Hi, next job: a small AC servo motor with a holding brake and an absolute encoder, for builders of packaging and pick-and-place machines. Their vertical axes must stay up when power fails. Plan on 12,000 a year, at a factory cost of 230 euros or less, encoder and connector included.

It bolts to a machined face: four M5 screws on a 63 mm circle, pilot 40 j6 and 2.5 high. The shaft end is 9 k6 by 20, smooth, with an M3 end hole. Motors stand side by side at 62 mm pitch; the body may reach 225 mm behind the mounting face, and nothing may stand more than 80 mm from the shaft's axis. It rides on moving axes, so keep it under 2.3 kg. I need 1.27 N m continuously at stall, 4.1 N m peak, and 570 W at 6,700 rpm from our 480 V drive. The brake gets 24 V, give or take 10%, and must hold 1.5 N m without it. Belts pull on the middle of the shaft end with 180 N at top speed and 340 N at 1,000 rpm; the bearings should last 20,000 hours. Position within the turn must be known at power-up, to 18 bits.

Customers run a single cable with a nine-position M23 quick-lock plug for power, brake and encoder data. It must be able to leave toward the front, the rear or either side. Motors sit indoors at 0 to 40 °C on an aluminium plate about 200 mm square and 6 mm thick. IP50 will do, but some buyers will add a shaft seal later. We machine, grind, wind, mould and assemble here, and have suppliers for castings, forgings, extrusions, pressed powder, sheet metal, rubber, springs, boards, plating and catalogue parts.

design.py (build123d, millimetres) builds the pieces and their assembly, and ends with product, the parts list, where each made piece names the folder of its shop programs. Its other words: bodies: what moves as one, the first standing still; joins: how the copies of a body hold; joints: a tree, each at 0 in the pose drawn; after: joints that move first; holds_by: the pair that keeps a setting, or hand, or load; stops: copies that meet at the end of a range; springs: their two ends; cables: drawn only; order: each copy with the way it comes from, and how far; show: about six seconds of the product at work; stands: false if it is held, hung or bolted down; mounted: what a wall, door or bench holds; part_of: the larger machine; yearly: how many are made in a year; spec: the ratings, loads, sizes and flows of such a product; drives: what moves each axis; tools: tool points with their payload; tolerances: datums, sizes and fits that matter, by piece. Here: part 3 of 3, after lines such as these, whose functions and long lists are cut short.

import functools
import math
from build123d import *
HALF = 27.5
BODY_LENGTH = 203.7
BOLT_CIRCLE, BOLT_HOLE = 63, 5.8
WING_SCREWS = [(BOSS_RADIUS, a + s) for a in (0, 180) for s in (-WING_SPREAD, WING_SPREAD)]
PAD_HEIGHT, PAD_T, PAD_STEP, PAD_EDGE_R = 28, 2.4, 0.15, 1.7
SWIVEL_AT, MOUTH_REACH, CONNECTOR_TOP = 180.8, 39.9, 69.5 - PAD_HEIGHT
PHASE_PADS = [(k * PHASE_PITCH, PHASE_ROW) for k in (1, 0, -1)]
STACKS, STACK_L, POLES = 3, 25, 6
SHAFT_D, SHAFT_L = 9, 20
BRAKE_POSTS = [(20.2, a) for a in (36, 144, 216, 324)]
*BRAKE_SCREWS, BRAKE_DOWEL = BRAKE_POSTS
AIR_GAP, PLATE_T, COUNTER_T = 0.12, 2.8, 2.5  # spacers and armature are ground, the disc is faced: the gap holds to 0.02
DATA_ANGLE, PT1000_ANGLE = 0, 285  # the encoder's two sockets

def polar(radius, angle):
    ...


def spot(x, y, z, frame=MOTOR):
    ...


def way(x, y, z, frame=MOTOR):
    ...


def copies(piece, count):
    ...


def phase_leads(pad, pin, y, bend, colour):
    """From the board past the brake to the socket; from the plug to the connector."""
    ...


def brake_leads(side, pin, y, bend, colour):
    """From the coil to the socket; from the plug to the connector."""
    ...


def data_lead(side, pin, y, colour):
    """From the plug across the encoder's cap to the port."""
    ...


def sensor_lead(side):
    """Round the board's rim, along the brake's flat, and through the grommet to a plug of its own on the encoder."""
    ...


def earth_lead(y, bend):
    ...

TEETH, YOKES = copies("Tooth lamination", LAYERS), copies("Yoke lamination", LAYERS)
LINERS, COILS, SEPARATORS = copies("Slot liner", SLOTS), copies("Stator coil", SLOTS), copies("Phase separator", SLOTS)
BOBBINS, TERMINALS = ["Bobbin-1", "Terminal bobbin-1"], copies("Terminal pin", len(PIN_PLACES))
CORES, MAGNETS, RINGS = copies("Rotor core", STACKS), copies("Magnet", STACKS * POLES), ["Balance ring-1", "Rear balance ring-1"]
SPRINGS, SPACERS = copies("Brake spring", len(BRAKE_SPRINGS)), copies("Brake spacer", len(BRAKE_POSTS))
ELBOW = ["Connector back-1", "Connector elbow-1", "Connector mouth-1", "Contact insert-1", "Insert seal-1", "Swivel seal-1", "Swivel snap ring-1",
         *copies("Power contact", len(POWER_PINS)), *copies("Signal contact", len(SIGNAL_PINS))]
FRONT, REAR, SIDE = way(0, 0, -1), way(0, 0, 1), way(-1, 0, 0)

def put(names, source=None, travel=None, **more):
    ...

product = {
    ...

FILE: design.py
    # 9 slots, 6 poles; hot, 2.2 A give 1.27 N m and 8.6 A give 4.2; 570 W at 6700 rpm take 305 V of the 390 that a phase can have (all peak values)
    # at stall the copper loses 70 W: on the rating plate at 40 C, the frame reaches 100 C and the winding 120 C
    "drives": [{"joint": "shaft", "by": ["Stator coil-1", "Magnet-1"], "rated": 1.27, "peak": 4.1, "speed": 6700 * 6, "brake": True}],
    "tools": [{"on": "Shaft-1", "at": spot(0, 0, -SHAFT_L / 2), "payload_kg": 18}],  # it bears no payload but a pull of 180 N across the shaft

    # All rails come from the drive in its cabinet, through the M23 socket:
    #   480 V three-phase, 2.2 A stall, 8.6 A peak: the drive's inverter, pins A B C, three sleeved 0.5 mm2 leads, power plug and socket, connection board, nine coils in star
    #   24 V, 0.42 A: the drive's brake output, pins F G, two 0.25 mm2 leads, brake plug and socket, brake coil; without it the springs hold the shaft
    #   7 to 12 V, 0.15 A, on the twisted data pair: the drive's DSL input, pins E H, the first encoder plug; the PT1000 goes to the second
    #   earth: the earth contact, a 0.5 mm2 lead, the lug on bare metal of the rear shield; pin L is reserved
    #   fuses, current limit and stop button (safe torque off) act in the drive, which cuts the phases and the 24 V;
    #   it trips on the PT1000 under lasting overload, and on its own I2t sum at peak current or with the shaft jammed
    "cables": [
        *phase_leads(PHASE_PADS[2], "A", 5.2, 7, "brown"), *phase_leads(PHASE_PADS[1], "B", 2.9, 9.3, "black"), *phase_leads(PHASE_PADS[0], "C", 0.6, 11.6, "blue"),
        *brake_leads(-1, "G", -5.5, 7, "black"), *brake_leads(1, "F", -4, 8.6, "red"),
        data_lead(1, "E", -1.4, "blue"), data_lead(-1, "H", -2.5, "white"),
        sensor_lead(-1), sensor_lead(1), earth_lead(7.2, 5),
    ],
    "order": [
        put("Housing-1"), put("Dowel-1", FRONT, 8), put("Dowel-2", REAR, 8),
        {"group": "yoke", "steps": [put(YOKES[0]), *[put(a, REAR, 2) for a in YOKES[1:]]]},
        {"group": "terminals", "steps": [put("Terminal bobbin-1"), put(TERMINALS, REAR, 10)]},
        # the coils are wound straight on the open star; the yoke closes it
        {"group": "stator", "steps": [
            put(TEETH[0]), *[put(a, REAR, 2) for a in TEETH[1:]],
            put("Bobbin-1", FRONT, 5), put("@terminals", REAR, 5), put(LINERS, FRONT, 88), put(COILS, in_place="wound"), put(SEPARATORS, FRONT, 92),
            put("@yoke", FRONT, 86), put("Temperature sensor-1", REAR, 10), put("Connection board-1", REAR, 6)]},
        put("@stator", REAR, 132),
        put("Potting-1", in_place="poured"),
        {"group": "magnet coil", "steps": [put("Brake spool-1"), put("Brake coil-1", in_place="wound")]},
        # a splined mandrel centres the disc while the counterplate is screwed down
        {"group": "brake", "steps": [
            put("Brake body-1"), put("@magnet coil", FRONT, 19), put(SPRINGS, FRONT, 14), put("Brake armature-1", FRONT, 5), put(SPACERS, FRONT, 8),
            put("Friction disc-1", FRONT, 8), put("Brake counterplate-1", FRONT, 6), put(copies("Counterplate screw", len(BRAKE_POSTS)), FRONT, 18)]},
        {"group": "rear end", "steps": [put("Rear shield-1"), put("Dowel-3", FRONT, 10), put("Wave washer-1", FRONT, 16), put("Rear O-ring-1", FRONT, 6)]},
        # brake and rear shield go on the rotor in the open, with 24 V on the coil, so that the disc is free
        {"group": "rotor", "steps": [
            put("Shaft-1"), put(RINGS[0], REAR, 152), *[put(a, REAR, 150) for a in CORES], put(RINGS[1], REAR, 75),
            *[put(a, way(*polar(1, 360 / POLES * k), 0), 4) for k, a in enumerate(MAGNETS)],
            put("Magnet band-1", in_place="wound"), put("Hub key-1", way(1, 0, 0), 6), put("Brake hub-1", REAR, 61),
            put("@brake", REAR, 60), put(["Rear bearing inner ring-1", "Rear bearing outer ring-1"], REAR, 26), put("@rear end", REAR, 32),
            put(copies("Brake screw", len(BRAKE_SCREWS)), REAR, 32), put("Brake socket-1", path=[way(0, 0, -19), way(0, -10, 0)]),
            # the power socket hangs on the stator's leads: it is led into its window as the rotor goes home, and drawn through until it snaps
            put("Power socket-1", path=[way(0, 0, -19), way(0, 10, 0)])]},
        put("@rotor", REAR, 175),
        put(copies("Rear screw", 4), REAR, 20),
        put("Lead grommet-1", REAR, 15),
        # the press bears on the front bearing's inner ring, through the throat, and on the shaft's rear end
        {"group": "drive end", "steps": [
            put("Front shield-1"), put(["Front bearing inner ring-1", "Front bearing outer ring-1"], REAR, 14), put("Bore circlip-1", REAR, 6), put("Front O-ring-1", REAR, 10)]},
        put("@drive end", FRONT, 44),
        put(copies("Front screw", 4), FRONT, 20),
        put("Shaft circlip-1", FRONT, 30),
        {"group": "encoder", "steps": [
            put(["Encoder body-1", "Encoder shaft-1", "Encoder board-1", "Encoder cap-1"]), put("Encoder mount-1", FRONT, 6), put(copies("Mount screw", 2), FRONT, 10)]},
        put("@encoder", REAR, 16),
        put("Encoder screw-1", REAR, 32),
        put(copies("Wing screw", len(WING_SCREWS)), REAR, 40),
        put("Encoder plug-2", way(*polar(1, PT1000_ANGLE), 0), 18),
        # the connector comes wired; its three plugs and the earth lug hang out of the cover, and are fitted in the open before it is closed
        {"group": "cover", "steps": [
            put("Encoder cover-1"), put("Base seal-1", SIDE, 4), put("Connector base-1", SIDE, 10), put(copies("Base screw", 4), SIDE, 22), put(ELBOW, SIDE, 15)]},
        put("Cover seal-1", REAR, 40),
        put("Earth lug-1", REAR, 36), put("Lock washer-1", REAR, 36), put("Earth screw-1", REAR, 40),
        put(["Power plug-1", "Brake plug-1"], REAR, 42), put("Encoder plug-1", way(*polar(1, DATA_ANGLE), 0), 18),
        put("@cover", REAR, 40),
        put(copies("Cover screw", 4), REAR, 52),
    ],
    "show": [
        {"move": {"swivel": 180}, "seconds": 1}, {"move": {"swivel": 0}, "seconds": 0.8},
        {"move": {"brake": AIR_GAP}, "seconds": 0.3},
        {"move": {"shaft": 1440}, "seconds": 2, "steady": True}, {"move": {"shaft": 1260}, "seconds": 0.6}, {"move": {"shaft": 0}, "seconds": 1.4},
        {"move": {"brake": 0}, "seconds": 0.3},
    ],
    "stands": False, "mounted": ["Front shield-1"], "part_of": "machine axis",
    "spec": {
        "size": [CONNECTOR_TOP + PAD_HEIGHT + HALF, BODY_LENGTH + SHAFT_L, 2 * HALF],
        "grams": 1950,
        "volts": 480, "watts": 570, "ip": 50,
        "mates": [["Front shield-1", f"PCD {BOLT_CIRCLE}"]],
        "loads": [{"on": "Shaft-1", "newtons": 340, "way": [0, 0, -1], "at": spot(0, 0, -SHAFT_L / 2)}, {"joint": "shaft", "newton_metres": 4.1}],
    },
}
